**Kick-off: walking arm for the crew rover**

A rover start-up needs its first arms in the hands of trainee crews this year. They want an inchworm arm for space work: a robot arm with a grapple tool changer at each end. It holds on to a fixture with one end, works or picks up tools with the other, and walks by swapping ends. Training is in a test hall; lunar work comes later. We build four a year.

What it must do:
- Carry 2 kg at full stretch, in Earth gravity first and on the Moon later.
- Walk between fixtures 1.2 m apart on a flat wall, with either end as the foot.
- Turn every joint at 25°/s or more.
- Catch a fixture that lies up to 5 mm off centre.
- Keep its grip and its pose when power fails. It must never let go with both ends.
- Let a trainee lead it by hand, and carry an emergency stop to ISO 13850 on the arm itself.
- Show the crew what each end is approaching. No cable may hang outside, where it would snag.

What it must fit:
- Rover panel: four M6 on 180 × 160 mm around a Ø170 mm opening, with 240 × 220 mm free for our fixture.
- Supply through that fixture: 28 V DC, 15 A steady, 30 A for a second, with CAN and one Ethernet line.
- Tool rack: each end of the arm has a 320 mm circle to itself.
- Mass: 55 kg at most, with one wall fixture.

Cost: aim for €120,000 an arm in parts and labour. Our maker is a small machining firm. It has no five-axis mill, its longest printed part is 300 mm, and four arms a year will not pay for moulds.

---

## Either wrist must be a shoulder

The arm swaps ends, so each wrist in turn carries the whole arm. Stretched level, about 33.5 kg including the payload lies beyond the shoulder pitch, centred 1.1 m out.

- Earth: 33.5 × 9.81 × 1.1 = 360 N·m.
- Moon: 33.5 × 1.62 × 1.1 = 60 N·m.
- At the fixture's face the lever is longer and the shoulder's own mass counts: (33.5 × 1.4 + 14 × 0.2) × 9.81, about 490 N·m.

| Choice | Taken | Loses, and why |
|---|---|---|
| Axes | Seven | Six: with both ends latched, the elbow cannot swing aside from an obstacle |
| Drives | One module, seven times | Small wrist drives: they would have to hold 360 N·m after the first step |
| Elbow | Booms side by side, 175 mm apart | Booms in one plane: they meet when folded. Here the Ø132 flanges pass with 43 mm between them. A hand can be crushed there. While someone leads the arm, a safety-rated limit in the controller therefore stops the elbow 75° from straight, where the flanges are still over 100 mm apart, the gap that ISO 13854 asks for a hand. A 1.2 m step bends it by about 70° |
| Grip | Three claws on toggles | A screw pulling 14.4 kN directly: 14,400 × 0.0015 / (2π × 0.23) = 15 N·m, against the latch motor's 3.9 |

The axes run roll, pitch, roll, elbow, roll, pitch, roll. The two main pitches lie 2 × 728 = 1,456 mm apart when straight, so a 1.2 m step leaves the elbow well bent. Face to face the straight arm measures 1,992 mm.

## One drive for 360 N·m

A frameless motor gives 2.35 N·m steady and 3.75 N·m peak. Through a 160:1 strain wave gear at 75% efficiency that is 280 and 450 N·m. Its 750 rpm becomes 28°/s. A 120:1 gear would be faster, but its peak of 3.75 × 120 × 0.75 = 338 N·m would not lift the stretched arm.

| Axis, standing on end A | Needs on Earth | Module gives, steady / peak |
|---|---|---|
| J1, J2 | about 360 N·m; J1 somewhat more when the sideways offsets add up | 280 / 450 N·m |
| J3, J4 | about 160 N·m | 280 / 450 N·m |
| J5 to J7 | under 30 N·m | 280 / 450 N·m |

The gear set is rated at 281 N·m average and 484 peak. Its stock Ø110 ring cannot lie inside a Ø110 barrel, so it is ordered at Ø101. The spring-applied brake holds 3.2 × 160 = 512 N·m.

A crossed roller bearing, 60 × 90 × 13, takes the tilt beside the output flange. Strain gauges on the gear cup's diaphragm read torque for hand guiding.

Every joint flange has eight M4 on Ø120. At 5 kN each and a friction of 0.15 they hold 8 × 5,000 × 0.15 × 0.06 = 360 N·m. Three coiled pins take the rest of a 683 N·m brake stop: (683 − 360) / (3 × 0.061) = 1,800 N each, of the 6,700 that shear one.

## A boom that opens without going soft

The boards inside the booms must be reachable. An open half shell under an unloaded lid would see 3 × 450,000 / (167 × 3.5²) = 660 MPa. The boom is therefore a closed tube with 3.5 mm walls, at 450,000 / (2 × 6,600 × 3.5) = 10 MPa away from openings. A Ø50 hand hole gives access to the plugs. The stress at its edge is estimated at 63 MPa, still to be tested. A brake stop puts 15 MPa in the tube, and the edge has to be worked out for that too. The cover over it carries no load.

## A grip that needs no power

A gear motor turns an M10 screw, which moves a bronze carrier 21.3 mm in about 7 s. Three links straighten and pass 1 mm beyond centre, so load cannot open the claws.

Each link holds disc springs at 6.2 kN. With levers of 20 and 23 mm that is 5.4 kN at the hook, and 4.8 kN after friction. If friction is high and a lip lies low, 4.1 kN remains. Three claws then keep the face closed up to about 3 × 4,100 × 0.044 = 540 N·m, against the 490 needed at rest. In a brake stop at full stretch gear friction helps the brake: the shoulder sees up to 512 / 0.75 = 683 N·m, and the foot about 490 × 683 / 360 = 930. The face then gapes on one side for a moment. To tip it off over the other side, 88 mm from the centre, takes 3 × 4,100 × 0.088 = 1,080 N·m. A shim under the face ring sets the springs to mid-travel.

Ramped teeth and notches centre the grapple. The open hooks pass the lips with 7.6 mm to spare. Two key pins stop a grapple that arrives turned by 120°.

A latch opens only while the far end reports that it is shut, seated on an anchor and not told to open. A broken wire keeps it shut.

## Making four a year on three axes

Housings and booms have blended shapes that three-axis mills cannot finish from billet at our cost. They are cast, then machined at their seats, bores and holes. Sand moulds are used once, but their patterns and core boxes must pay on 24 housings and eight booms a year, which has still to be costed.

| Pieces | Material | Process | What it asks of the shape |
|---|---|---|---|
| Joint housings, booms | A356 | Sand casting, milling | 3.5 mm walls, sloped flange backs, spot-cut screw seats |
| Drive housings, output flanges, retainers | 7075 | Turning, milling, drilling | Related seats cut in one chucking |
| Motor shaft | Titanium grade 2 | Turning | Flats milled for wave generator and brake |
| Grapple body | 6061 | Turning, milling | Pockets around the side |
| Face ring, fixture ring, claw brackets | 7075, nickel plated | Turning or milling | Rounded inner corners |
| Claws, links, sleeves, strike plates | Stainless 420 | Milling or turning, hardening | Plain outlines |
| Latch carrier | Phosphor bronze | Milling | Lobes that slide in the frame |
| Caps, covers, pods, fins, ducts | PA12 | Nylon powder printing | 2 to 2.5 mm walls; the 447 mm boom cover comes in two lengths |

Bought parts are motors, gears, bearings, brakes, encoders, springs, seals, cameras, lights, connectors and screws.

## Wires through seven turning joints

Two 3 mm² power wires and one data cable run from board to board through a tube of 19 mm bore, 18 at its neck, in each joint. Grommets grip them at both ends. Between the grommets they lie in a helix that winds and unwinds as the joint turns.

Seven motors at full power would draw far more than 15 A, so the controller limits the sum.

Each end has two cameras with ring lights, 112 mm from the axis. That keeps the pods inside a 281 mm circle. Sprung pins in the middle of the grapple carry power, CAN and Ethernet.

## Building and opening it

1. Build each drive module, the elbow's with its second housing already pinned on, then slide it into its housing or boom.
2. Build each half of the arm from its grapple body inward, and join the halves at the elbow.
3. Fit the latch boards and pods. Plug in each latch while it hangs above the body, lower it, and close with the face ring.
4. Plug in the buttons, then close caps and covers.

Caps and covers come off singly for service. With the right pod removed, a hexagon bit winds a dead latch open. This bypasses the interlock, so the arm must hang in slings first.

## Check against the brief

| Target | Verdict |
|---|---|
| 2 kg at full stretch | Moon: met, 60 of 280 N·m. Earth: met for short spells, 360 of 450 N·m peak; missed as a continuous hold, since 280 is the steady limit. A thermistor ends the spell, and the brake can hold a parked arm. Are short spells enough? A steady hold needs a larger motor and gear, whose mass must be checked against the 55 kg and the foot's grip. The foot's grip, about 540 N·m against 490, is to be tested |
| 1.2 m step, either end | Met by geometry: 1,456 mm between the pitches |
| 25°/s | Met: 28°/s up to rated torque; above that, to be tested |
| 5 mm off centre | Met by geometry: 7.6 mm at the hooks |
| Grip and pose without power | Met for an arm at rest: toggles past centre, 512 N·m brakes against 360. In a brake stop from full speed the foot sees about 930 N·m and tips off only at 1,080; to be tested |
| Never both ends open | Interlock designed; to be tested |
| Hand guiding, ISO 13850 stop | To be tested, once hands are guarded at the wrists too. The stop is in the elbow's cap, and either of its two channels cuts the drives. That cap is yellow, since the standard asks for a yellow ground behind the red button, which a black cap would not give |
| View of each end | Met: two cameras and lights an end |
| No outside cables | Met |
| Panel | Met: 210 × 196 mm plate, inside 240 × 220, on the four M6. The screw heads behind it reach 83 mm from the centre, inside the opening's 85 |
| 28 V, 15 A | Met only with the controller's limit, which also keeps peaks to 30 A for a second. CAN and Ethernet pass through the sprung pins |
| 320 mm circle | Met at the grapple: 281 mm. The pitch housing, 200 mm behind the face, misses it: it reaches 298 mm from the axis. Does the rack leave room there? If not, a longer neck behind the grapple has to be worked out, and the foot's grip with it |
| 55 kg | Met by the sum of the pieces: about 48 kg with fixture. The first arm must be weighed |
| €120,000 | Not costed: quotes for parts and patterns, and the hours, must be summed before release. Castings, printed covers and one shared drive module serve it |

Weak spots that stay open:
- Vents and bracket holes stand open, so the arm is not dust tight and cannot go to the Moon as it is. Seals for them, and the drives' cooling in a vacuum, come first.
- The joints have no hard stops; the controller keeps their ranges. A runaway joint would wring its cables, so stops or an independent limit must be designed before release.
- Led by hand, the arm brings its two main pitches no closer than 1,456 × cos 37.5° = 1,155 mm. Closer in it must be driven, with nobody in reach.
- The gear's maker must confirm its ratings with the smaller ring.
- The grip's margin over the stretched arm is only about a tenth at worst friction; beyond it the face gapes. If the test finds less, stronger disc springs are needed, and the latch motor must be sized again.

Tests of the elbow's limit and of the foot in a brake stop hold up release to your crews. So do the joints' stops or independent limit, and a guard for hands at the wrists, which has still to be worked out: a boom's flange passes the roll housing's cap there with 184 − 66 − 55 = 63 mm between them, and the elbow's limit does not help. The steady hold and the rack wait for your answers: the model that follows has neither the larger drive nor the longer neck.

design.py (build123d, millimetres) builds the pieces and their assembly, and ends with product, the parts list, where each made piece names the folder of its shop programs. Its other words: bodies: what moves as one, the first standing still; joins: how the copies of a body hold; joints: a tree, each at 0 in the pose drawn; stops: copies that meet at the end of a range; loops: pins that close a linkage; couples: gears, screws, belts and cables; cables: drawn only; order: each copy with the way it comes from, and how far; show: about six seconds of the product at work; stands: false if it is held, hung or bolted down; mounted: what a wall, door or bench holds; yearly: how many are made in a year; spec: the ratings, loads, sizes and flows of such a product; drives: what moves each axis; tools: tool points with their payload. Part 1 of 4:

FILE: design.py
"""Seven-axis inchworm arm with a grapple at each end; end A is latched to a wall fixture, end B stands open."""

import functools
import math

from build123d import *


def polar(radius, angle):
    return radius * math.cos(math.radians(angle)), radius * math.sin(math.radians(angle))


def bolt_circle(diameter, count, first=0.0):
    return [polar(diameter / 2, first + 360 * k / count) for k in range(count)]


def at_claws(places):
    return [tuple(Vector(*place).rotate(Axis.Z, claw))[:2] for claw in CLAWS for place in places]


def socket_pin(socket, along):
    _, x, y, turn = socket
    return x + polar(along, turn)[0], y + polar(along, turn)[1]


POSE = (44, 34, 14, 63.5, 14, 25.5, 111.5)
TRAVEL = (180, 180, 180, 160, 180, 180, 180)
WALL_HEIGHT = 241.3  # of the fixture's centre above the lowest cap

# ---- Screws (ISO 261, ISO 273, ISO 4762) and fits
PITCH = {3: 0.5, 4: 0.7, 5: 0.8, 6: 1.0, 8: 1.25, 10: 1.5}
CORE = {3: 2.5, 4: 3.3, 5: 4.2, 6: 5.0, 8: 6.8, 10: 8.5}
CLEAR = {3: 3.4, 4: 4.5, 5: 5.5, 6: 6.6, 8: 9.0}
HEAD = {3: 5.5, 4: 7.0, 5: 8.5, 6: 10.0, 8: 13.0}
RUN_OUT = 3  # pitches of core hole below a blind thread
PLAY = 0.06  # off the diameter of a spigot or a bonded seat
FIT = 0.01  # off the diameter of a pilot that centres the strain wave gear; its seat is turned to the measured part
TIGHT = 0.01  # on the diameter of a bearing's journal
PRESS = 0.02  # the hole of a hardened m6 pin is reamed so far under
NIP = 0.03  # a shoulder is faced to stand so far into the measured width of the bearing ring that it clamps
LEAD = 0.5  # lead-in chamfer
EDGE_BREAK = 0.3  # on cut edges that a hand meets

# ---- The flange that all links share: z = 0 is its face, the link lies toward +z
FLANGE_R, FLANGE_T, ROOT_R, CAST_EDGE_R = 66, 5, 2, 1
FLANGE_PCD = 120
FLANGE_DRAFT, SEAT_CUTTER, SEAT_CUTTER_PCD = 1, (28, 3), 140.4  # a cast flange's back slopes, and is cut flat under each screw
FLANGE_HOLES = bolt_circle(FLANGE_PCD, 8, 22.5)
SEAT_R, SEAT_DEPTH, SPIGOT_H = 52.5, 2.5, 2
SPIGOT_R = SEAT_R - PLAY / 2
DOWEL_D, DOWEL_L, DOWEL_OUT, DOWEL_SLIP_D = 4, 12, 4, 4.1
# The screws, at 5 kN each, hold 360 N m by friction. Three coiled pins, tight in both flanges, take the rest of a 683 N m brake stop with 1.8 kN each,
# and alone would bear all of it: 3.7 kN of the 6.7 that shear one, 187 MPa in the casting. They fit one way only
FLANGE_PIN_D, FLANGE_PIN_L, FLANGE_PINS = 4, 14, [polar(61, angle) for angle in (45, 180, 315)]
MODULE_BORE_R, MODULE_BORE_L = 51.5, 62  # cut in one set-up with the seat, 1 mm clear of the drive module
RING_T, GAP, OUTPUT_T = 10, 6, 9
JOINT_T = RING_T + GAP + OUTPUT_T
JACKING_HOLES = [polar(FLANGE_PCD / 2, angle) for angle in (56, 124, 236, 304)]
POINTER_W, POINTER_R, POINTER_Z, INDEX_DEPTH = 8, 63.5, -15, 0.6  # a pointer on the fixed ring reaches over the gap to a mark on the output ring
RIM_BREAK_ARC = 346  # the fixed ring's edge is broken up to the pointer

# ---- Joint housing, cap ring and caps
BARREL_R, WALL, BARREL_L = 55, 3.5, 144
BRANCH_R, BRANCH_Z, BRANCH_X, BLEND_R = 53, 75, 84, 12
RIM_R, RIM_T = 48, 10
GUSSET_W = 14
PAD_R, PAD_W, PAD_END = 58.5, 20, 58
PAD_THREAD = 4.5  # blind, so that neither dust nor a long screw gets at the drive
PAD_HOLES = [(across, along) for across in (-5.5, 5.5) for along in (13, 23, 37, 47)]
HOUSING_PADS, BOOM_PADS = (90, 180, 270), (0, 180)
CAP_RING_T, CAP_RING_BORE_R = 8, 46.5
CAP_H, CAP_EDGE_R, CAP_WALL, FLUTE_W, FLUTE_EDGE_R = 33, 6, 2.5, 8, 1.5
CAP_PCD, CAP_THREAD = 102, 6.5
CAP_HOLES = bolt_circle(CAP_PCD, 8, 22.5)
CAP_Z = BARREL_L + CAP_RING_T
WELL_R, WELL_FLOOR, WELL_SLOT = 27, 12, 24
BUTTON_HOLE, BUTTON_L = 16.2, 20  # IEC 60947-5-1, 16 mm panel hole
BUTTON_PLUG, PLUG_DEPTH = (10, 4.5, 9), 4  # a keyed plug in the back of each switch

# ---- Boom and its cover
BOOM_L, BOOM_FLANGE_T = 535, 8
BOOM_FLAT, BOOM_FLAT_Z = 49, (141, 147, 506, 512)
COVER_FLAT, COVER_FLAT_Z = 33, (152, 175, 480, 512)
COVER_Z, COVER_GAP, COVER_WALL = (72, 520), 0.3, 2
COVER_SPLIT_Z = 328  # the cover is longer than the printer's room, and comes in two lengths
COVER_SCREWS = [(x, 86 + 44 * k) for x in (-51, 51) for k in range(10)]
COVER_SEAT, COVER_NOTCH, COVER_BOSS_R, COVER_THREAD = 5, 6.2, 5, 6
COVER_HOLE_D = 3.6  # ISO 273 coarse, since the print's far holes stray by 0.5
PANEL_SCREWS, PANEL_BOSS_R = [(x, COVER_SPLIT_Z + z) for x in (-12, 12) for z in (-20, 20)], 4  # through the cover's flat
# Under its cover the boom is a closed tube, and the cover carries nothing
LEDGE_X, LEDGE_CORNER_R = 46.2, 5  # the milled ledges on which the cover sits
HAND_HOLE_D, HAND_HOLE_Z, HAND_RIM_R, HAND_RIM_T = 50, 210, 34, 3  # for the drive board's plugs
FLAT_HOLES = [(x, z) for row, stations in (((0,), (190, 236, 252, 345, 370, 405, 465)), ((-8, 8), (162, 222, 318)), ((-21, 21), (190, 284))) for z in stations for x in row]
FLAT_LARGE_HOLES = [(-16, 370), (16, 370)]
FLAT_PILOT_D, FLAT_PILOTS = CORE[3], [(x, z) for x in (-10, 10) for z in (190, 465)]
GUIDE_BUTTON_Z = 222  # boom A's button mirrors boom B's

# ---- Drive module, on the flange's z
RATIO = 160
MAIN_BORE_R, MAIN_R, MAIN_Z = 30, 45, (-9, 4)  # crossed roller bearing RB6013
SEAL_BORE_R, SEAL_R, SEAL_Z = 35, 40, (-14.2, -9.2)
CLAMP_R, CLAMP_Z, CLAMP_SEAT_Z = 55, (-15.5, MAIN_Z[0] + NIP), -11
CLAMP_HOLES, CLAMP_THREAD = bolt_circle(98, 16, 11.25), 7.5
MAIN_SHOULDER_R, RETAINER_Z = 41.5, (1, 8)
OUTPUT_BACK = -JOINT_T - SPIGOT_H
RIB_W, RIB_POCKET_R, RIB_DEPTH = 14, (20, 50), 8
GAUGE_HOLE_D, GAUGE_HOLE, AMPLIFIER_R = 2.5, [(27.5, 0)], (13, 22)
CUP_PILOT_R, CUP_BOSS_R, CUP_R = 13, 26, 40.5
CUP_BOSS_Z, DIAPHRAGM_Z = (RETAINER_Z[1], 13), 10
CUP_HOLES, CUP_THREAD = bolt_circle(40, 8, 22.5), 15  # a size 32 cup: bore 26, eight M8 on 40, 28 from its boss to the ring, in a bore of 86
SPLINE_Z, SPLINE_COLLAR, WAVE_Z, WAVE_PRESS = (36, 50), 2, (38, 52), 0.04
SPLINE_HOLES, SPLINE_THREAD = bolt_circle(93, 16, 11.25), 10.5
MODULE_R, GEAR_ROOM_R = 50.5, 43
WAIST_R, WAIST_Z = 45.5, (8, 21)
MOTOR_FLOOR_Z, MOTOR_RELIEF_R = (52.5, 56.5), (24, 36.5)
MOTOR_FLANGE_Z, MOTOR_R, MOTOR_END = 57, 40.5, 103
STATOR_R, STACK_Z, WINDING_Z = 38, (63, 95), (57.5, 101)
ROTOR_BORE_R, ROTOR_R, ROTOR_Z = 16.5, 24, (62.5, 95.5)
JOURNAL_R, BALL_R, BALL_W = 15, 21, 7  # ball bearing 6806
FRONT_BALL_Z, REAR_BALL_Z = 54, 98
SHAFT_BORE_R, HUB_R, HUB_FLAT, ENCODER_SEAT_R = 11.5, 14.5, 13.7, 13
GLAND_R, GLAND_Z, QUAD_CORD = 12.55, (55, 57.2), 1.78  # quad ring AS568-020, squeezed 13%: it shuts the gear's grease in, between shaft and cable tube
LUG_R, LUG_W, LUG_T, LUG_THREAD = 45, 9, 11, 6.5
POSTS = bolt_circle(82, 4, 45)
SHIELD_PILOT_Z, SHIM_END, SHIELD_END = 101.5, 106, 108
LEAD_SLOT_X, LEAD_SLOT_W = -29, 16
BRAKE_R, BRAKE_DISC_R, BRAKE_END, BRAKE_HUB_Z = 35.5, 29, 127, (110, 127.4)
BRAKE_HOLES = bolt_circle(65, 3)
MOTOR_RING_Z, OUTPUT_RING_Z, ENCODER_R, RING_SCREW_L = (127.5, 132.5), (135, 140), 22, 6
HEAD_X, HEAD_W, HEAD_Z, HEAD_HOLES = (14, 25, 33), 24, 133, [(29, -8), (29, 8)]  # the read head's tip, foot and back
TUBE_BORE_R, TUBE_R, TUBE_Z, TUBE_LEAD = 9.5, 11, (-20, 144.5), 2
TUBE_SEAT_R, TUBE_PRESS, TUBE_NECK_R, TUBE_NECK_Z = 10.5, 0.04, 9, 132
STEADY_BORE_R, STEADY_R, STEADY_Z = 10, 13.5, (TUBE_Z[1] - 4, TUBE_Z[1])  # ball bearing 6704
LONG_POST, SHORT_POST, BOARD_T = 35, 12, 1.6
STEADY_PLATE_Z, STEADY_HUB_R, STEADY_BOSS_D, HEAD_SEAT_Z = (SHIELD_END + LONG_POST, 146), 16, 6.5, 144.5
# The stack from output flange to steady plate is 0.65 out at worst. The steady bearing slides in a through bore; the gauge of a shim sets the read head
# 0.5 over the motor's ring; the output ring, which has room to slide, is locked on a 0.4 feeler over the head
STEADY_HUB_Z, HEAD_SHIM_T, TUBE_STEP_Z = 141, 0.8, 134
HEAD_TOP = STEADY_PLATE_Z[0] - HEAD_SHIM_T
HEAT_PAD, HEAT_PAD_AT = (14, 48, 2), [(-28, 0)]  # under the half bridges
BOARD_Z = STEADY_PLATE_Z[1] + HEAT_PAD[2]
BOARD_R, BOARD_FLATS, LATCH_BOARD_R, BOARD_HOLE_D = 44.5, (74, 84), 55, 3.2
POWER_D, DATA_D, PHASE_D, SIGNAL_D = 2.9, 3, 2, 1.8  # ETFE: a 3 mm2 wire, an eight-core torsion cable, a 1.5 mm2 wire, a sensor lead
COIL_R = 6.8
PLUS_HOLE, MINUS_HOLE, DATA_HOLE, SIGNAL_HOLE = bolt_circle(2 * COIL_R, 4, 45)  # where the grommets grip the cables

# ---- Sockets with their plugs (length, width, height), and where they stand on the boards (x, y, turn)
# On each board, sockets with unlike pins differ in their number, so that no lead fits where it would do harm
SOCKET = {"power": (10.2, 5.2, 11), "data": (13.5, 4.5, 7), "motor": (12, 5.4, 11), "sensor": (9.2, 3.2, 5), "small": (5.5, 3.2, 5),
          "pair": (4.3, 3.2, 5), "load": (6.8, 3.2, 5), "wide": (11.8, 3.2, 5), "contact": (12, 4.5, 7)}
DRIVE_SOCKETS = {"J1": ("power", 0, 26, 0), "J2": ("power", 15, 17, 0), "J3": ("data", 0, -32, 0), "J4": ("data", 17, -16, 0), "J5": ("motor", -17.5, 0, 90),
                 "J6": ("load", 26, 6, 90), "J7": ("sensor", 26, -6, 90), "J8": ("small", 18, -3, 90), "J9": ("wide", -1.5, -38.5, 0), "J10": ("pair", 18, 6, 90)}
LATCH_SOCKETS = {"J1": ("power", 0, 27, 180), "J2": ("power", 43, -22, 90), "J3": ("data", 0, -32, 0), "J4": ("contact", 0, -45, 0), "J5": ("wide", -48, 8, 90),
                 "J6": ("sensor", 18, -45, 0), "J7": ("sensor", -18, -45, 0), "J8": ("load", 8, 47, 0), "J9": ("load", -8, 47, 0),
                 "J10": ("small", -48, -3, 90), "J11": ("small", -48, -11, 90), "J12": ("small", -46, -19, 90), "J13": ("pair", -42, -27, 90), "J14": ("pair", -30, -39, 0)}
POWER_PITCH, POWER_PIN_D, MOTOR_PITCH, MOTOR_PIN_D = 5, 2.7, 3.5, 1.8
MOTOR_PINS = [(DRIVE_SOCKETS["J5"][1], k * MOTOR_PITCH) for k in (1, 0, -1)]

# ---- Grapple: z = 0 is its flange, +y its fin, the cameras lie on x
FACE_Z, BODY_END, FACE_R = 168, 148, 94
NECK_Z, SHOULDER, SHOULDER_EDGE_R = 6, (83, 7), 10
BODY_R, BELT_Z = 97, (62, 116)
BODY_FLOOR, BODY_BORE_R, MOUTH_R = 10, 36, 77
BODY_ROOMS = [(81.5 + 1.5 * k, 20 + 6 * k, 26 + 6 * k) for k in range(7)] + [(92, *BELT_Z), (89, BELT_Z[1], 138)]  # radius, from, to
POCKET_DEPTH, POCKET_CORNER, POCKET_BLEND = 2.5, 6, 1.5
CONE_POCKET, CONE_POCKETS = [(-34, 20), (34, 20), (39, 57), (-39, 57)], range(0, 360, 60)
BELT_POCKET, BELT_POCKETS = [(-29, 68), (29, 68), (29, 111), (-29, 111)], range(30, 360, 60)
VENT_D, VENT_AT, VENT_DEPTH = 12, [polar(74.5, 150)], 21
CLAWS, GUIDES = (90, 210, 330), (30, 150, 270)
FACE_SCREWS = [polar(85, claw + side) for claw in CLAWS for side in (-33, 33)]
FACE_RIM_R, FACE_LUG_R, FACE_SEAT_Z, FACE_SEAT_D = 90.5, 7.5, 162.5, 10
FACE_DOWELS = [polar(86, guide + side) for guide, side in zip(GUIDES, (16, 16, -16))]
FRAME_DOWEL = [polar(68, GUIDES[0] - 20)]
FACE_SHIM_T = 0.5  # its gauge is chosen on a master fixture, so that the links' springs stand at mid-travel; the latch's play and give add about 0.7
FACE_BACK = BODY_END + FACE_SHIM_T
GUIDE_IN, GUIDE_W = 59, 66
NOTCH_DEPTH, NOTCH_TOP, NOTCH_FLOOR = 14, (61, 28), (69, 14)  # inner edge and half width
WINDOW_R, WINDOW, SENSOR = 78, (10.6, 13.6), (10, 13, 5)
WINDOW_HOLE_D, WINDOW_CORNER_R, WINDOW_CHAMFER = 1.6, 2.2, 0.8
WINDOW_HOLES = [tuple(Vector(WINDOW_R + x, y).rotate(Axis.Z, guide))[:2] for guide in GUIDES for x in (-4.5, 4.5) for y in (-9.5, 9.5)]
DECK_R, DECK_Z, DECK_LIP_Z = 80.5, 140, 144
WELL_OUT_R, WELL_IN_R, WELL_Z, WELL_FLOOR_Z, WELL_TOP, DECK_BAY_R = 33, 26, 104, 126, 164, 40
THRUST_R, THRUST_SHOULDER_R, THRUST_Z = 15, 13, (106, 120)  # double-row angular contact bearing 3200
MOUNT_R, MOUNT_EAR_W, MOUNT_Z, MOUNT_THREAD = 17.5, 12, 94, 13
MOUNT_HOLES = bolt_circle(46, 2, 90)
GEARMOTOR_R, GEARMOTOR_END, GEARMOTOR_FLANGE_Z, GEARMOTOR_SHAFT_D, GEARMOTOR_FLAT = 16, 86, 90, 8, 3.5
GEARMOTOR_Z = GEARMOTOR_FLANGE_Z - GEARMOTOR_R
RELEASE_D = 8  # with the right pod off, a 4 mm hexagon bit reaches the motor's rear shaft and winds a dead latch open
SCREW_Z, SCREW_HEAD_R, SET_SCREW_Z, NUT_T, NUT_ROOM_R = (96, 166), 8.5, 100, 5, 10.5
LATCH_BOARD_Z = BODY_FLOOR + SHORT_POST

# ---- Latch, drawn shut in a claw's plane: (radius, z)
CLAW_W, CLAW_HUB_R, CLAW_SWING, LIP_Z = 38, 8, 16, 188
THROAT_R, CLAW_TIP_R = 61, 85
PIVOT, PIVOT_D, PIVOT_L = (58, 136), 6, 45
KNEE, KNEE_D, KNEE_L = (56, 156), 6, 36
PIN_PLAY = 0.1
# Each link is a strut of disc springs, 6.2 kN at 4.1 kN/mm: its claw pulls 4.8 kN at a friction of 0.1, and 4.1 kN at 0.15 on a lip 0.1 mm low
LINK_L, LINK_EYE_R, LINK_T, LINK_SLOT, LINK_R, STEM_R = 36, 6, 8, 8.4, 8, 6
DISC_BORE_R, DISC_R, DISC_T, DISC_PAIRS, STACK_L = 6.1, 11.5, 1.5, 4, 12.6  # EN 16983, 23 x 12.2 x 1.5; the stack's free length is 14
COLLAR_R, COLLAR_Z, STEM_END, KEEPER_D, KEEPER_L, KEEPER_Z = 9.5, (8.5, 10.5), 31, 4, 16, 26.8
LINK_TRAVEL = 0.4  # either way to the keeper pin; the open latch's links are drawn at mid-travel too
KEEPER_SLOT = (KEEPER_D + 2 * LINK_TRAVEL, KEEPER_D + PIN_PLAY)  # its flanks keep the link's two eyes parallel
LINK_SLOT_Z, LINK_SLOT_W = 128, 25
CLAW_SLOT_Z, CLAW_SLOT_R, CLAW_SLOT_W = (141, 166), 63.5, 17
FORK_R, FORK_W, FORK_T = 20, 18, 12
PAST_CENTRE = 1
CARRIER_SHUT = KNEE[1] + PAST_CENTRE
KNEE_OPEN = Vector(*PIVOT) + (Vector(*KNEE) - Vector(*PIVOT)).rotate(Axis.Z, CLAW_SWING)
CARRIER_OPEN = KNEE_OPEN.Y - math.sqrt(LINK_L**2 - (KNEE_OPEN.X - FORK_R) ** 2)
STROKE = CARRIER_SHUT - CARRIER_OPEN
CARRIER_HUB_R, CARRIER_FOOT_R, CARRIER_TOP, LOBE_W, MAGNET_R, MAGNET_D = 8, 12, 10.5, 8, 21, 4
CARRIER_FOOT = WELL_FLOOR_Z - CARRIER_OPEN
BRACKET_W, BRACKET_GAP, BRACKET_R, BRACKET_TOP = 47, 38.6, (47, 80), 163
BRIDGE_T, CHEEK_R, CHEEK_Z = 4, 69, 128
EAR_R, EAR_TOP, EARS = 6, 156, [(47, -28.5), (47, 28.5)]
FEET = [(66, y) for _, y in EARS]  # a second pair, screwed from below, in line with the pivot's pull
EAR_DOWELS = [(56.5, y) for _, y in EARS]  # they take the link's thrust
EAR_SCREWS, FOOT_SCREWS, BRACKET_DOWELS = at_claws(EARS), at_claws(FEET), at_claws(EAR_DOWELS)
RIM_COVER_TOP, RIM_SCREW_R, RIM_THREAD = 162, 85.5, 7

# ---- Contacts
SPIDER_Z, SPIDER_R, LEG_R, LEG_W = (CARRIER_SHUT + CARRIER_TOP, 177), 45, 33, 14
LEG_HOLES = [polar(39, guide) for guide in GUIDES]
LEG_SEAT_Z = 172
BOSS_R, BOSS_NECK_R, BOSS_Z = 31.5, 26, (176, 182, 196)
INSERT_R, INSERT_Z, INSERT_RECESS_R, INSERT_RECESS = 28, 190.6, 24.5, 0.5  # the free pins stand 9.4 over the insert's seat
INSERT_HOLES = [polar(22.5, guide) for guide in GUIDES]
PIN_D, PIN_TIP, PIN_BLOCK = 1.6, 198.4, (46, 15, 3)  # a shut latch presses the pins in by 1 mm; both ends are drawn as if it were rigid, with 1.6
PIN_LEDGE = 2.5
PINS = [(x, 0) for x in range(-18, 19, 6)] + [(x, y) for x in range(-15, 16, 6) for y in (-3, 3)] + [(x, y) for x in (-18, -12, 12, 18) for y in (-6, 6)]
DUCT_W, DUCT_TOP, DUCT_SLOPE = 31, 186, 14
LIMITER_D, LIMITER_L, WASHER_D, WASHER_T = 7, 4, 9, 0.8  # the third leg's screw clamps the spider through a washer and a steel sleeve in the duct
LIMITER_END = SPIDER_Z[1] + LIMITER_L
DUCT_SLOT, DUCT_SLOT_Y = (28, 8), -50.5  # the contacts' plugs pass through it
SWITCH, SWITCH_HOLE_D = (8, 6, 3), 7
SWITCH_R = MAGNET_R - 3  # the magnet's pole comes at one end of each reed, so that its flux runs along it
SWITCH_Z = (WELL_FLOOR_Z, SPIDER_Z[0] - SWITCH[2])
MAGNET_AT, SWITCH_LEADS = [polar(MAGNET_R, GUIDES[1])], [polar(22, GUIDES[1] - 22)]
SENSOR_LEAD_R, SENSOR_NOTCH = 74, 5  # the sensors' leads are laid into notches in the deck's rim

# ---- Pods and fin
POD_X, LENS_X, LENS_D, LIGHT_R, POD_FRONT, POD_WALL = 139, 112, 25, 32, 144, 2.5
POD_ROWS = [(26, 94, 22, 28, 32), (44, 124, 20, 35, 46), (66, POD_X, 24, 41, 56), (110, POD_X, 24, 48, 80), (POD_FRONT, POD_X, 24, 42, 42)]  # z, reach, half width there, root toward +y and -y
POD_ROOT_X = 62
WING_Z, WING_CORNER, WING_TIP = (109, 139), -39, (22, -94)
# Where flank and wing run out on the body they end in a land of 1 mm: the flank's as seen from its side of the body (across, z)
POD_LAND_SIDE, POD_LAND, WING_LAND_X = -40, [(21, 62), (12, 82), (1, 94), (-6, 99), (-20, 104)], 31
POD_SCREWS = [(0, -17, 70), (0, -17, 88), (-30, 21, 118), (-30, 0, 118), (-60, 8, 118)]  # side of the body, across, z
POD_LAMP, POD_VENT, SHELL_VENT_D, WING_EDGE_R = (-17, 79), (15, 58), 3, 3
FIN_ROWS, FIN_FRONT = [(76, 113, 60, 36), (99, 113, 43, 43), (135, 129, 21, 21)], 145  # y, rear z, half width at the rear and at the front
FIN_SCREWS, FIN_FOOT_D = [(60, -4, 118), (120, 4, 118)], 9
FIN_NOTCH_W, FIN_NOTCH_Y, FIN_HOLES = 44, 98, [(-12, 106), (12, 106)]
POD_SEAT, POD_LEAD_D, POD_LEAD_Z, CAMERA_L, LIGHT_LEAD_X = 101, 12, 102, 22, 131

# ---- Wall fixture, on the grapple's z
FIXTURE_R, FIXTURE_END, FIXTURE_FLAT, LIP_R, BAY_W = 93, 200, 73, 77, 62
CAPTURE = 8  # so far off centre the open claws still find the lead-ins of mouth and lips, and the teeth find their notches
TOOTH_PLAY, TOOTH_SETBACK = 0.03, 1.5  # the nickel takes up the play on the six flanks; the inner ramps stand clear of the notches' round corners
STRIKE_T, STRIKE_LEAD, STRIKE_EDGE_R, STRIKE_HOLES = 5, 3, 1.5, [(89, -10), (89, 10)]
LAND_R, LAND_RELIEF = 87, 0.3  # the faces bear only outside this radius, where the claws' pull holds the most tilt
FIXTURE_HOLES, FIXTURE_THREAD = [polar(78, guide + side) for guide in GUIDES for side in (-14, 14)], 14
PLATE, PLATE_T = (210, 196), 8
PLATE_HOLES = [(x, y) for x in (-90, 90) for y in (-80, 80)]
CONTACT_BOARD_R, CONTACT_BOARD_HOLES = 33, [polar(27, guide) for guide in GUIDES]
BOARD_RELIEF = 1
KEY_D, KEY_L, KEY_PINS = 6, 28, [polar(44, guide) for guide in GUIDES[:2]]  # a grapple that comes turned by 120 degrees meets one with its duct
BASE_SOCKET, BASE_SOCKET_Y = (28, 10, 16), 19
PLATE_WINDOW, PLATE_WINDOW_Y = (38, 50), 3  # for the parts on the contact board's back


# ---- Features that many pieces share; each works on the open BuildPart

ON_BASE = (Align.CENTER, Align.CENTER, Align.MIN)
OUTWARD = (Align.MIN, Align.CENTER)
BRANCH = Plane((BRANCH_X, 0, BRANCH_Z), x_dir=(0, 0, -1), z_dir=(-1, 0, 0))
BOOM_END = Plane((0, 0, BOOM_L), x_dir=(-1, 0, 0), z_dir=(0, 0, 1))


def side(angle):
    """The plane through the z axis that faces outward at that angle; its y runs along z."""
    return Plane((0, 0, 0), x_dir=(*polar(1, angle + 90), 0), z_dir=(*polar(1, angle), 0))


def chamfered(corners):
    """An outline in which each corner (a, b, chamfer) is broken."""
    points = []
    for before, corner, after in zip(corners[-1:] + corners[:-1], corners, corners[1:] + corners[:1]):
        if len(corner) == 2:
            points.append(corner)
            continue
        for other in (before, after):
            share = corner[2] / math.dist(corner[:2], other[:2])
            points.append(tuple(c + (o - c) * share for c, o in zip(corner[:2], other)))
    return points


def outline(corners, plane=Plane.XY, radius=0):
    with BuildSketch(plane) as sketch:
        Polygon(*chamfered(corners), align=None)
        if radius:
            fillet(sketch.vertices(), radius)
    return sketch.sketch


def turned(corners, mode=Mode.ADD):
    """Revolves a half section of (radius, z) corners."""
    revolve(outline(corners, Plane.XZ), Axis.Z, mode=mode)


def ring(inner, outer, start, end, mode=Mode.ADD):
    turned([(inner, start), (outer, start), (outer, end), (inner, end)], mode)


def rods(places, diameter, start, end, plane=Plane.XY, mode=Mode.ADD):
    with Locations(*[plane.location * Pos(x, y, min(start, end)) for x, y in places]):
        Cylinder(diameter / 2, abs(end - start), align=ON_BASE, mode=mode)


def holes(places, diameter, start, end, plane=Plane.XY):
    rods(places, diameter, start, end, plane, Mode.SUBTRACT)


def blind_threads(places, size, mouth, end, plane=Plane.XY):
    holes(places, size, mouth, end, plane)
    holes(places, CORE[size], end, end + math.copysign(RUN_OUT * PITCH[size], end - mouth), plane)


def break_rim(radius, plane=Plane.XY, size=LEAD, arc=360):
    """Chamfers the round rim of a face; the piece lies toward the plane's +z, and the arc's middle on its +x."""
    corner = outline([(radius - size - 1, -1), (radius + 1, -1), (radius + 1, size + 1)], Plane.XZ)
    revolve(plane.location * Rot(0, 0, -arc / 2) * corner, Axis(plane.origin, plane.z_dir), arc, mode=Mode.SUBTRACT)


def flange_seat(plane=Plane.XY):
    """The 105 H7 seat for a spigot, with its lead-in."""
    holes([(0, 0)], 2 * SEAT_R, 0, SEAT_DEPTH, plane)
    with Locations(plane):
        Cone(SEAT_R + LEAD, SEAT_R, LEAD, align=ON_BASE, mode=Mode.SUBTRACT)


def flange_holes(thickness, plane=Plane.XY):
    holes(FLANGE_HOLES, CLEAR[4], 0, thickness, plane)
    holes(FLANGE_PINS, FLANGE_PIN_D, 0, thickness, plane)
    holes(JACKING_HOLES, 3, 0, thickness, plane)


def cast_flange(plane=Plane.XY, thickness=FLANGE_T, neck=BARREL_R):
    root = thickness + FLANGE_DRAFT
    with BuildPart(mode=Mode.PRIVATE) as flange:
        with BuildSketch(Plane.XZ) as half:
            Polygon((0, 0), (FLANGE_R, 0), (FLANGE_R, thickness + 0.1), (neck, root), (neck - 0.2, root + 2 * ROOT_R), (0, root + 2 * ROOT_R), align=None)
            fillet(half.vertices().sort_by_distance((neck, root))[0], ROOT_R)
            fillet(half.vertices().sort_by_distance((FLANGE_R, thickness))[0], CAST_EDGE_R)
        revolve(axis=Axis.Z)
    add(plane.location * flange.part)


def screw_seats(plane=Plane.XY):
    holes(bolt_circle(SEAT_CUTTER_PCD, len(FLANGE_HOLES), 22.5), SEAT_CUTTER[0], FLANGE_T, FLANGE_T + SEAT_CUTTER[1], plane)


def finish_cast_flange(plane=Plane.XY):
    flange_seat(plane)
    break_rim(FLANGE_R, plane)
    flange_holes(FLANGE_T + FLANGE_DRAFT, plane)
    screw_seats(plane)


def index_mark(angle, start, end):
    """A vee groove along a joint ring's rim."""
    vee = [(FLANGE_R - INDEX_DEPTH, 0), (FLANGE_R + INDEX_DEPTH, -2 * INDEX_DEPTH), (FLANGE_R + INDEX_DEPTH, 2 * INDEX_DEPTH)]
    extrude(outline(vee, Plane.XY.rotated((0, 0, angle)).offset(start)), end - start, mode=Mode.SUBTRACT)


def pads(angles):
    """Raised pads for brackets and markers, with draft."""
    for angle in angles:
        foot, top = [outline([(-w, 1), (w, 1), (w, end), (-w, end)], side(angle).offset(r))
                     for r, w, end in ((BARREL_R - 2, PAD_W / 2 + 0.5, PAD_END + 2), (PAD_R, PAD_W / 2, PAD_END))]
        loft([foot, top])


def hub_bore(start, end):
    """A bore with two flats, for the motor shaft."""
    with BuildSketch(Plane.XY.offset(start)) as bore:
        Circle(HUB_R)
        Rectangle(2 * HUB_FLAT + PLAY, 2 * HUB_R + 2, mode=Mode.INTERSECT)
    extrude(bore.sketch, end - start, mode=Mode.SUBTRACT)
    for face, way in ((start, 1), (end, -1)):
        turned([(0, face), (HUB_R + 0.3, face), (HUB_FLAT - 0.4, face + 1.5 * way), (0, face + 1.5 * way)], Mode.SUBTRACT)


# ---- Links


@functools.cache
def tee(inset):
    """Barrel and branch with their blend, so far inside the skin."""
    with BuildPart() as part:
        Cylinder(BARREL_R - inset, BARREL_L, align=ON_BASE, rotation=(0, 0, 180))
        rods([(0, 0)], 2 * (BRANCH_R - inset), 0, BRANCH_X, BRANCH)
        fillet([e for e in part.edges() if e.geom_type not in (GeomType.LINE, GeomType.CIRCLE)], BLEND_R + inset)
    return part.part


@functools.cache
def housing_skin():
    with BuildPart() as part:
        add(tee(0))
        cast_flange()
        cast_flange(BRANCH, neck=BRANCH_R)
        pads(HOUSING_PADS)
        back, low = BRANCH_X - FLANGE_T + 1, BRANCH_Z - FLANGE_R + 2
        extrude(outline([(BARREL_R - 2, 2), (FLANGE_R - 2, 2), (back, low), (back, low + 13), (BARREL_R - 2, low + 13)], Plane.XZ), GUSSET_W / 2, both=True, taper=3)
    return part.part


@functools.cache
def housing_room():
    with BuildPart() as part:
        add(tee(WALL))
        rim = BARREL_L - RIM_T
        turned([(RIM_R, rim), (BARREL_R + 3, rim - 8), (BARREL_R + 3, BARREL_L), (RIM_R, BARREL_L)], Mode.SUBTRACT)
    return part.part


def make_joint_housing():
    # Cast, where a shop with five axes would mill it from billet
    with BuildPart() as part:
        add(housing_skin())
        add(housing_room(), mode=Mode.SUBTRACT)
        for plane in (Plane.XY, BRANCH):
            finish_cast_flange(plane)
        for angle in HOUSING_PADS:
            blind_threads(PAD_HOLES, 3, PAD_R, PAD_R - PAD_THREAD, side(angle))
        break_rim(BARREL_R, Plane.XY.offset(BARREL_L).reverse())
        blind_threads(CAP_HOLES, 3, BARREL_L, BARREL_L - CAP_THREAD)
    return part.part


def boom_tube(inset):
    """The boom's round body with its two flats, so far inside the skin."""
    with BuildPart() as part:
        Cylinder(BARREL_R - inset, BOOM_L + SPIGOT_H * bool(inset), align=ON_BASE, rotation=(0, 0, -90))
        for way, flat, (a, b, c, d) in ((-1, BOOM_FLAT, BOOM_FLAT_Z), (1, COVER_FLAT, COVER_FLAT_Z)):
            top, floor, shift = way * (BARREL_R + 0.5 - inset), way * (flat - inset), inset / 3
            extrude(outline([(top, a - shift), (floor, b - shift), (floor, c + shift), (top, d + shift)], Plane.YZ), BARREL_R, both=True, mode=Mode.SUBTRACT)
    return part.part


@functools.cache
def boom_skin():
    with BuildPart() as part:
        add(boom_tube(0))
        cast_flange()
        cast_flange(BOOM_END.reverse(), BOOM_FLANGE_T)
        end = BOOM_L + SPIGOT_H
        turned([(0, BOOM_L), (SPIGOT_R, BOOM_L), (SPIGOT_R, end, LEAD), (0, end)])
        pads(BOOM_PADS)
    return part.part


def cover_space(start, end, mode=Mode.ADD):
    with Locations((0, 0, start)):
        Box(2 * FLANGE_R, FLANGE_R, end - start, align=(Align.CENTER, Align.MIN, Align.MIN), mode=mode)


def boom_back(inset, half_width):
    """The boom's body above the ledges, so far inside the skin, between two sides with draft."""
    with BuildPart() as part:
        add(boom_tube(inset))
        flank = [(BARREL_R, -2 * WALL), (half_width + 1.5, -WALL), (half_width, 0), (half_width - 1.5, BARREL_R)]
        extrude(outline(flank + [(-x, y) for x, y in flank[::-1]]), BOOM_L, mode=Mode.INTERSECT)
    return part.part


@functools.cache
def boom_room():
    start, end = COVER_Z[0] - WALL, COVER_Z[1] + WALL
    with BuildPart() as back_wall:
        turned([(0, start), (RIM_R - 1, start), (BARREL_R, start - 8), (BARREL_R, end + 8), (RIM_R - 1, end), (0, end)])
        split(bisect_by=Plane.XZ.offset(2 * WALL), keep=Keep.BOTTOM)
        add(boom_back(2 * WALL, LEDGE_X - WALL), mode=Mode.SUBTRACT)
    with BuildPart() as part:
        add(boom_tube(WALL))
        turned([(RIM_R, BOOM_L - 4), (BARREL_R, BOOM_L - 18), (BARREL_R, BOOM_L + SPIGOT_H), (RIM_R, BOOM_L + SPIGOT_H)], Mode.SUBTRACT)
        add(back_wall.part, mode=Mode.SUBTRACT)
        with Locations(Pos(0, COVER_FLAT - 2 * WALL - HAND_RIM_T, HAND_HOLE_Z) * Rot(-90, 0, 0)):
            Cone(HAND_RIM_R, HAND_RIM_R + 2 * HAND_RIM_T, HAND_RIM_T + 1, align=ON_BASE, mode=Mode.SUBTRACT)
        with Locations(*[Pos(x, 0, z) * Rot(90, 0, 0) for x, z in COVER_SCREWS]):  # bosses for the cover's screws
            Cone(COVER_BOSS_R, COVER_BOSS_R + 1, 30, align=ON_BASE, mode=Mode.SUBTRACT)
    return part.part


def cover_recess():
    """What the boom gives up to its cover: a wall's depth, less four bosses under the flat, and two ledges."""
    with BuildPart() as part:
        cover_space(*COVER_Z)
        add(boom_tube(WALL), mode=Mode.SUBTRACT)
        holes(PANEL_SCREWS, 2 * PANEL_BOSS_R, 0, COVER_WALL - COVER_FLAT, Plane.XZ)
        with BuildSketch(Plane.XZ):
            with Locations(*[(x, sum(COVER_Z) / 2) for x in (-FLANGE_R, FLANGE_R)]):
                RectangleRounded(2 * (FLANGE_R - LEDGE_X), COVER_Z[1] - COVER_Z[0], LEDGE_CORNER_R)
        extrude(amount=-FLANGE_R)
    return part.part


@functools.cache
def plain_boom():
    # Cast like the housings
    with BuildPart() as part:
        add(boom_skin())
        add(cover_recess(), mode=Mode.SUBTRACT)
        add(boom_room(), mode=Mode.SUBTRACT)
        holes([(0, HAND_HOLE_Z)], HAND_HOLE_D, 0, -COVER_FLAT, Plane.XZ)
        finish_cast_flange()
        break_rim(FLANGE_R, BOOM_END.reverse())
        holes(FLANGE_HOLES, 4, -BOOM_FLANGE_T - FLANGE_DRAFT, 0, BOOM_END)
        holes(FLANGE_PINS, FLANGE_PIN_D, -BOOM_FLANGE_T - FLANGE_DRAFT, 0, BOOM_END)
        for angle in BOOM_PADS:
            blind_threads(PAD_HOLES, 3, PAD_R, PAD_R - PAD_THREAD, side(angle))
        blind_threads(COVER_SCREWS, 3, 0, COVER_THREAD, Plane.XZ)
        holes(PANEL_SCREWS, 3, 2 * WALL - COVER_FLAT, -COVER_FLAT, Plane.XZ)
    return part.part


def make_boom():
    with BuildPart() as part:
        add(plain_boom())
        holes(FLAT_PILOTS, FLAT_PILOT_D, BOOM_FLAT - WALL, BOOM_FLAT, Plane.XZ)
    return part.part


def make_drilled_boom():
    with BuildPart() as part:
        add(plain_boom())
        holes(FLAT_HOLES, 3, BOOM_FLAT - WALL, BOOM_FLAT, Plane.XZ)
        holes(FLAT_LARGE_HOLES, 5, BOOM_FLAT - WALL, BOOM_FLAT, Plane.XZ)
    return part.part


@functools.cache
def cover_shell():
    """The shell that both lengths of the cover are cut from, with a sunk boss for each screw along its edges."""

    def notches(width, y):
        with BuildSketch(Plane.XZ.offset(-y), mode=Mode.PRIVATE) as sketch:
            for x, z in COVER_SCREWS:
                SlotCenterPoint((math.copysign(BARREL_R, x), z), (x, z), width)
        return sketch.sketch

    with BuildPart() as room:
        add(boom_tube(COVER_WALL))
        extrude(notches(2 * (COVER_SCREWS[-1][0] - LEDGE_X - COVER_GAP), -1), -BARREL_R, mode=Mode.SUBTRACT)
    with BuildPart() as part:
        add(boom_tube(0))
        add(room.part, mode=Mode.SUBTRACT)
        extrude(notches(COVER_NOTCH, COVER_SEAT), -BARREL_R, mode=Mode.SUBTRACT)
        holes(COVER_SCREWS + PANEL_SCREWS, COVER_HOLE_D, 0, -BARREL_R, Plane.XZ)
        holes([(0, GUIDE_BUTTON_Z)], BUTTON_HOLE, 0, -BARREL_R, Plane.XZ)
    return part.part


def make_boom_cover(start=COVER_Z[0] + COVER_GAP, end=COVER_SPLIT_Z):
    with BuildPart() as part:
        add(cover_shell())
        cover_space(start, end, Mode.INTERSECT)
    return part.part


def make_short_boom_cover():
    return make_boom_cover(COVER_SPLIT_Z + COVER_GAP, COVER_Z[1] - COVER_GAP)


CAP_RING = [(CAP_RING_BORE_R, -2, 0.3), (RIM_R - 0.1, -2, LEAD), (RIM_R - 0.1, 0), (BARREL_R, 0, LEAD), (BARREL_R, CAP_RING_T, 0.3), (CAP_RING_BORE_R, CAP_RING_T, LEAD)]


def make_cap_ring():
    with BuildPart() as part:
        turned(CAP_RING)
        holes(CAP_HOLES, CLEAR[3], 0, CAP_RING_T)
    return part.part


def cap_form(inset, with_well):
    """A cap with its eight flutes, so far inside the skin."""
    with BuildPart() as part:
        Cylinder(BARREL_R - inset, CAP_H - inset, align=ON_BASE)
        fillet(part.edges().sort_by(Axis.Z)[-1], CAP_EDGE_R - inset)
        with BuildSketch(Plane.XY.offset(CAP_WALL - inset)):
            with PolarLocations(CAP_PCD / 2 + 5, len(CAP_HOLES), 22.5):
                SlotCenterToCenter(10, FLUTE_W + 2 * inset)
        extrude(amount=CAP_H, mode=Mode.SUBTRACT)
        if not inset:
            fillet([edge for edge in part.edges(Select.NEW) if edge.center().Z > CAP_WALL + 1], FLUTE_EDGE_R)
        if with_well:
            with BuildSketch(Plane.XY.offset(WELL_FLOOR - inset)):
                Circle(WELL_R + inset)
                Rectangle(2 * FLANGE_R, WELL_SLOT + 2 * inset)
            extrude(amount=CAP_H, mode=Mode.SUBTRACT)
    return part.part


def make_cap(with_well=False):
    with BuildPart() as part:
        add(cap_form(0, with_well))
        add(cap_form(CAP_WALL, with_well), mode=Mode.SUBTRACT)
        lip = CAP_RING_BORE_R - 0.25
        turned([(lip - 1.2, -2), (lip, -2, 0.4), (lip, 0), (BARREL_R - 1, 0), (BARREL_R - 1, 2), (lip - 1.2, 2)])
        holes(CAP_HOLES, CLEAR[3], 0, CAP_WALL)
        if with_well:
            holes([(0, 0)], BUTTON_HOLE, 0, WELL_FLOOR)
    return part.part


def make_stop_cap():
    return make_cap(with_well=True)


# ---- Drive module: made pieces

GEAR_HOUSING = [
    (MAIN_R, CLAMP_Z[1], LEAD), (CLAMP_R, CLAMP_Z[1]), (CLAMP_R, -RING_T, 0.3), (POINTER_R, -RING_T), (POINTER_R, POINTER_Z, 0.3), (FLANGE_R, POINTER_Z, 0.3),
    (FLANGE_R, 0, LEAD), (SPIGOT_R, 0), (SPIGOT_R, SPIGOT_H, LEAD), (MODULE_R, SPIGOT_H), (MODULE_R, SPLINE_Z[0], 0.3), (GEAR_ROOM_R, SPLINE_Z[0], LEAD),
    (GEAR_ROOM_R, RETAINER_Z[1]), (MAIN_SHOULDER_R, RETAINER_Z[1]), (MAIN_SHOULDER_R, MAIN_Z[1]), (MAIN_R, MAIN_Z[1])]


def make_gear_housing():
    with BuildPart() as part:
        turned(GEAR_HOUSING)
        ring(WAIST_R, MODULE_R, *WAIST_Z, Mode.SUBTRACT)
        with BuildSketch(Plane.XY.offset(POINTER_Z)):
            Circle(FLANGE_R + 1)
            Rectangle(FLANGE_R + 2, POINTER_W, align=(Align.MAX, Align.CENTER), mode=Mode.SUBTRACT)
        extrude(amount=-RING_T - POINTER_Z, mode=Mode.SUBTRACT)
        break_rim(FLANGE_R, Plane.XY.offset(-RING_T), EDGE_BREAK, RIM_BREAK_ARC)
        index_mark(180, POINTER_Z, 0)
        holes(FLANGE_HOLES, 4, -RING_T, 0)
        blind_threads(CLAMP_HOLES, 4, CLAMP_Z[1], MAIN_Z[0] + CLAMP_THREAD)
        holes(FLANGE_PINS, FLANGE_PIN_D, -RING_T, 0)
        blind_threads(SPLINE_HOLES, 4, SPLINE_Z[0], SPLINE_Z[0] - SPLINE_THREAD)
    return part.part


BEARING_CLAMP = [
    (SEAL_R - 3, CLAMP_Z[0]), (CLAMP_R - PLAY / 2, CLAMP_Z[0], LEAD), (CLAMP_R - PLAY / 2, CLAMP_Z[1], 0.3), (SEAL_R, CLAMP_Z[1], LEAD), (SEAL_R, SEAL_Z[0]),
    (SEAL_R - 3, SEAL_Z[0])]


def make_bearing_clamp():
    """Half as thick as the bearing is wide: 500 N m of tilt gives about 110 MPa, and 3 kN on a screw that is tightened to 5."""
    with BuildPart() as part:
        turned(BEARING_CLAMP)
        holes(CLAMP_HOLES, CLEAR[4], *CLAMP_Z)
        holes(CLAMP_HOLES, HEAD[4] + 0.5, CLAMP_Z[0], CLAMP_SEAT_Z)
    return part.part


OUTPUT_FLANGE = [
    (TUBE_BORE_R, OUTPUT_BACK, LEAD), (SPIGOT_R, OUTPUT_BACK, LEAD), (SPIGOT_R, -JOINT_T), (FLANGE_R, -JOINT_T, LEAD), (FLANGE_R, OUTPUT_T - JOINT_T, LEAD),
    (SEAL_BORE_R, OUTPUT_T - JOINT_T), (SEAL_BORE_R, MAIN_Z[0] + NIP, LEAD), (MAIN_BORE_R + TIGHT / 2, MAIN_Z[0] + NIP), (MAIN_BORE_R + TIGHT / 2, RETAINER_Z[0], LEAD),
    (CUP_PILOT_R - FIT / 2, RETAINER_Z[0]), (CUP_PILOT_R - FIT / 2, CUP_BOSS_Z[1] - 1, LEAD), (TUBE_SEAT_R, CUP_BOSS_Z[1] - 1, LEAD),
    (TUBE_SEAT_R, TUBE_Z[0]), (TUBE_BORE_R, TUBE_Z[0])]


def rib_pockets():
    """Four pockets that lighten the flange"""
    with BuildSketch(Plane.XY.offset(OUTPUT_BACK)) as sketch:
        Circle(RIB_POCKET_R[1])
        Circle(RIB_POCKET_R[0], mode=Mode.SUBTRACT)
        for turn in (0, 90):
            Rectangle(2 * FLANGE_R, RIB_W, rotation=turn, mode=Mode.SUBTRACT)
        fillet(sketch.vertices(), 5.5)
    return sketch.sketch


def make_output_flange():
    with BuildPart() as part:
        turned(OUTPUT_FLANGE)
        extrude(rib_pockets(), RIB_DEPTH, mode=Mode.SUBTRACT)
        holes(FLANGE_HOLES, 4, -JOINT_T, OUTPUT_T - JOINT_T)
        holes(FLANGE_PINS, FLANGE_PIN_D, -JOINT_T, OUTPUT_T - JOINT_T)
        blind_threads(CUP_HOLES, 8, RETAINER_Z[0], RETAINER_Z[0] - CUP_THREAD)
        holes(GAUGE_HOLE, GAUGE_HOLE_D, OUTPUT_BACK, RETAINER_Z[0])
        index_mark(0, -JOINT_T, OUTPUT_T - JOINT_T)
    return part.part


BEARING_RETAINER = [
    (CUP_PILOT_R, RETAINER_Z[0], LEAD), (MAIN_BORE_R - FIT / 2, RETAINER_Z[0], LEAD), (MAIN_BORE_R - FIT / 2, MAIN_Z[1]), (SEAL_BORE_R, MAIN_Z[1]),
    (SEAL_BORE_R, RETAINER_Z[1], 0.3), (CUP_PILOT_R, RETAINER_Z[1], 0.3)]


def make_bearing_retainer():
    with BuildPart() as part:
        turned(BEARING_RETAINER)
        holes(CUP_HOLES, CLEAR[8], *RETAINER_Z)
        holes(GAUGE_HOLE, GAUGE_HOLE_D, *RETAINER_Z)
    return part.part


MOTOR_HOUSING = [
    (BALL_R - 2, MOTOR_FLOOR_Z[0]), (GEAR_ROOM_R, MOTOR_FLOOR_Z[0]), (GEAR_ROOM_R, SPLINE_Z[1], LEAD), (MODULE_R, SPLINE_Z[1], 0.3),
    (MODULE_R, MOTOR_FLANGE_Z, 0.3), (LUG_R, MOTOR_FLANGE_Z), (LUG_R, MOTOR_END), (STATOR_R, MOTOR_END, LEAD),
    (STATOR_R, STACK_Z[0]), (STATOR_R - 1, STACK_Z[0]), (STATOR_R - 1, FRONT_BALL_Z + BALL_W), (BALL_R, FRONT_BALL_Z + BALL_W, LEAD), (BALL_R, FRONT_BALL_Z),
    (BALL_R - 2, FRONT_BALL_Z)]


def lug_waste(z):
    """What is milled off a round flange to leave four lugs."""
    with BuildSketch() as lugs:
        Circle(MOTOR_R)
        for turn in (45, 135):
            Rectangle(2 * LUG_R + 16, LUG_W, rotation=turn)
        fillet([v for v in lugs.vertices() if abs(math.hypot(v.X, v.Y) - MOTOR_R) < 0.1 and abs(v.Y) > 1], 5.5)
    with BuildSketch(Plane.XY.offset(z)) as waste:
        Circle(LUG_R + 1)
        add(lugs.sketch, mode=Mode.SUBTRACT)
    return waste.sketch


def make_motor_housing():
    with BuildPart() as part:
        turned(MOTOR_HOUSING)
        ring(*MOTOR_RELIEF_R, MOTOR_FLOOR_Z[1], FRONT_BALL_Z + BALL_W, Mode.SUBTRACT)
        ring(MOTOR_R, MODULE_R, MOTOR_FLANGE_Z, MOTOR_END - LUG_T, Mode.SUBTRACT)
        extrude(lug_waste(MOTOR_END - LUG_T), LUG_T, mode=Mode.SUBTRACT)
        holes(SPLINE_HOLES, CLEAR[4], SPLINE_Z[1], MOTOR_FLANGE_Z)
        blind_threads(POSTS, 3, MOTOR_END, MOTOR_END - LUG_THREAD)
    return part.part

MOTOR_SHIELD = [
    (BALL_R, REAR_BALL_Z, LEAD), (BALL_R + 3, REAR_BALL_Z, LEAD), (BALL_R + 3, SHIELD_PILOT_Z), (STATOR_R - PLAY / 2, SHIELD_PILOT_Z, 0.3),
    (STATOR_R - PLAY / 2, MOTOR_END), (LUG_R, MOTOR_END), (LUG_R, SHIELD_END), (BALL_R - 3.5, SHIELD_END, 0.3), (BALL_R - 3.5, SHIM_END), (BALL_R, SHIM_END)]


def make_motor_shield():
    with BuildPart() as part:
        turned(MOTOR_SHIELD)
        extrude(lug_waste(MOTOR_END), SHIELD_END - MOTOR_END, mode=Mode.SUBTRACT)
        holes(POSTS, CLEAR[3], MOTOR_END, SHIELD_END)
        holes(BRAKE_HOLES, 3, SHIELD_PILOT_Z, SHIELD_END)
        with BuildSketch(Plane.XY.offset(SHIELD_PILOT_Z)):
            with Locations((LEAD_SLOT_X, 0)):
                RectangleRounded(LUG_R, LEAD_SLOT_W, 3.2, align=(Align.MAX, Align.CENTER))
        extrude(amount=SHIELD_END - SHIELD_PILOT_Z, mode=Mode.SUBTRACT)
    return part.part


MOTOR_SHAFT = [
    (SHAFT_BORE_R, WAVE_Z[0], 0.3), (HUB_R + WAVE_PRESS / 2, WAVE_Z[0], LEAD), (HUB_R + WAVE_PRESS / 2, WAVE_Z[1]), (JOURNAL_R + TIGHT / 2, WAVE_Z[1] + 1),
    (JOURNAL_R + TIGHT / 2, FRONT_BALL_Z + BALL_W), (ROTOR_BORE_R + 1, FRONT_BALL_Z + BALL_W), (ROTOR_BORE_R + 1, ROTOR_Z[0]),
    (ROTOR_BORE_R - PLAY / 2, ROTOR_Z[0]), (ROTOR_BORE_R - PLAY / 2, REAR_BALL_Z, 0.3), (JOURNAL_R + TIGHT / 2, REAR_BALL_Z),
    (JOURNAL_R + TIGHT / 2, BRAKE_HUB_Z[0] - 1), (HUB_R - PLAY / 2, BRAKE_HUB_Z[0]), (HUB_R - PLAY / 2, MOTOR_RING_Z[0], LEAD),
    (ENCODER_SEAT_R - PLAY / 2, MOTOR_RING_Z[0]), (ENCODER_SEAT_R - PLAY / 2, MOTOR_RING_Z[1], 0.3), (SHAFT_BORE_R, MOTOR_RING_Z[1], 0.3)]
SHAFT_FLATS = [WAVE_Z, (BRAKE_HUB_Z[0], MOTOR_RING_Z[0])]


def make_motor_shaft():
    with BuildPart() as part:
        turned(MOTOR_SHAFT)
        ring(0, GLAND_R, *GLAND_Z, Mode.SUBTRACT)
        for start, end in SHAFT_FLATS:
            with Locations((HUB_FLAT + 1, 0, start), (-HUB_FLAT - 1, 0, start)):
                Box(2, 2 * HUB_R, end - start, align=ON_BASE, mode=Mode.SUBTRACT)
    return part.part


CABLE_TUBE = [
    (TUBE_BORE_R, TUBE_Z[0], 0.3), (TUBE_SEAT_R + TUBE_PRESS / 2, TUBE_Z[0], 0.3), (TUBE_SEAT_R + TUBE_PRESS / 2, CUP_BOSS_Z[1]), (TUBE_R, CUP_BOSS_Z[1] + TUBE_LEAD),
    (TUBE_R, TUBE_STEP_Z), (TUBE_SEAT_R - FIT / 2, TUBE_STEP_Z), (TUBE_SEAT_R - FIT / 2, STEADY_Z[0]), (STEADY_BORE_R + TIGHT / 2, STEADY_Z[0]),
    (STEADY_BORE_R + TIGHT / 2, TUBE_Z[1], 0.3), (TUBE_NECK_R, TUBE_Z[1], 0.3), (TUBE_NECK_R, TUBE_NECK_Z + 0.3), (TUBE_BORE_R, TUBE_NECK_Z)]


def make_cable_tube():
    with BuildPart() as part:
        turned(CABLE_TUBE)
    return part.part


def drive_board_outline(z=0):
    with BuildSketch(Plane.XY.offset(z)) as sketch:
        Circle(BOARD_R)
        Rectangle(*BOARD_FLATS, mode=Mode.INTERSECT)
    return sketch.sketch


def make_steady_plate():
    """Carries the cable tube's end bearing and the read head, so that a tilting output can't shift its ring, and takes the drive board's heat."""
    under, top = STEADY_PLATE_Z
    with BuildPart() as part:
        extrude(drive_board_outline(under), top - under)
        rods(POSTS, STEADY_BOSS_D, top, BOARD_Z)
        ring(0, STEADY_HUB_R, STEADY_HUB_Z, under)
        turned([(0, STEADY_HUB_Z), (STEADY_R + LEAD, STEADY_HUB_Z), (STEADY_R, STEADY_HUB_Z + LEAD), (STEADY_R, top), (0, top)], Mode.SUBTRACT)
        holes(POSTS + HEAD_HOLES, CLEAR[3], under, BOARD_Z)
        holes(HEAD_HOLES, HEAD[3] + 1, HEAD_SEAT_Z, top)
    return part.part


def make_head_shim():
    _, foot, back = HEAD_X
    with BuildPart() as part:
        with BuildSketch(Plane.XY.offset(HEAD_TOP)):
            with Locations((foot, 0)):
                RectangleRounded(back - foot, HEAD_W, 1, align=OUTWARD)
        extrude(amount=HEAD_SHIM_T)
        holes(HEAD_HOLES, CLEAR[3], HEAD_TOP, STEADY_PLATE_Z[0])
    return part.part


def bus_board(shape, table):
    """A bare board with its holes for grommet, screws and power sockets."""
    with BuildPart() as part:
        extrude(shape, BOARD_T)
        holes([(0, 0)], 2 * TUBE_BORE_R, 0, BOARD_T)
        holes(POSTS, BOARD_HOLE_D, 0, BOARD_T)
        holes([socket_pin(table[name], way * POWER_PITCH / 2) for name in ("J1", "J2") for way in (-1, 1)], POWER_PIN_D, 0, BOARD_T)
    return part.part


def make_latch_board():
    with BuildSketch() as disc:
        Circle(LATCH_BOARD_R)
    return bus_board(disc.sketch, LATCH_SOCKETS)


def make_drive_board():
    with BuildPart() as part:
        add(bus_board(drive_board_outline(), DRIVE_SOCKETS))
        holes(MOTOR_PINS, MOTOR_PIN_D, 0, BOARD_T)
    return part.part


# ---- Grapple: made pieces


def body_skin(offset=0.0):
    """The grapple's turned outside, so far outside its true size."""
    with BuildPart() as part:
        with BuildSketch(Plane.XZ) as half:
            Polygon((0, 0), (FLANGE_R, 0), (FLANGE_R, NECK_Z), (SHOULDER[0] + offset, SHOULDER[1]), (BODY_R + offset, BELT_Z[0]), (BODY_R + offset, BELT_Z[1]),
                    (FACE_R + offset, BODY_END), (0, BODY_END), align=None)
            fillet(half.vertices().sort_by_distance(SHOULDER)[0], SHOULDER_EDGE_R)
        revolve(axis=Axis.Z)
    return part.part


def body_screws():
    """The screws of both pods and of the fin: side of the body, across, z."""
    return POD_SCREWS + [(180 - angle, -across, z) for angle, across, z in POD_SCREWS] + FIN_SCREWS


BODY_BORE = [(0, 0), (BODY_BORE_R, 0), (BODY_BORE_R, BODY_FLOOR), (MOUTH_R, BODY_FLOOR, 3), (MOUTH_R, DECK_LIP_Z), (DECK_R, DECK_LIP_Z), (DECK_R, BODY_END - LEAD),
             (DECK_R + LEAD, BODY_END), (0, BODY_END)]
RIM_SCREWS = [polar(RIM_SCREW_R, claw) for claw in CLAWS]


def body_pocket(corners):
    """A shallow pocket on +x whose floor follows the skin."""
    with BuildPart() as part:
        extrude(outline(corners, side(0).offset(BODY_R + 3), POCKET_CORNER), -30)
        add(body_skin(-POCKET_DEPTH), rotation=(0, 0, 180), mode=Mode.SUBTRACT)
        fillet(part.faces().filter_by(GeomType.PLANE, reverse=True).sort_by(SortBy.AREA)[-1].edges(), POCKET_BLEND)
    return part.part
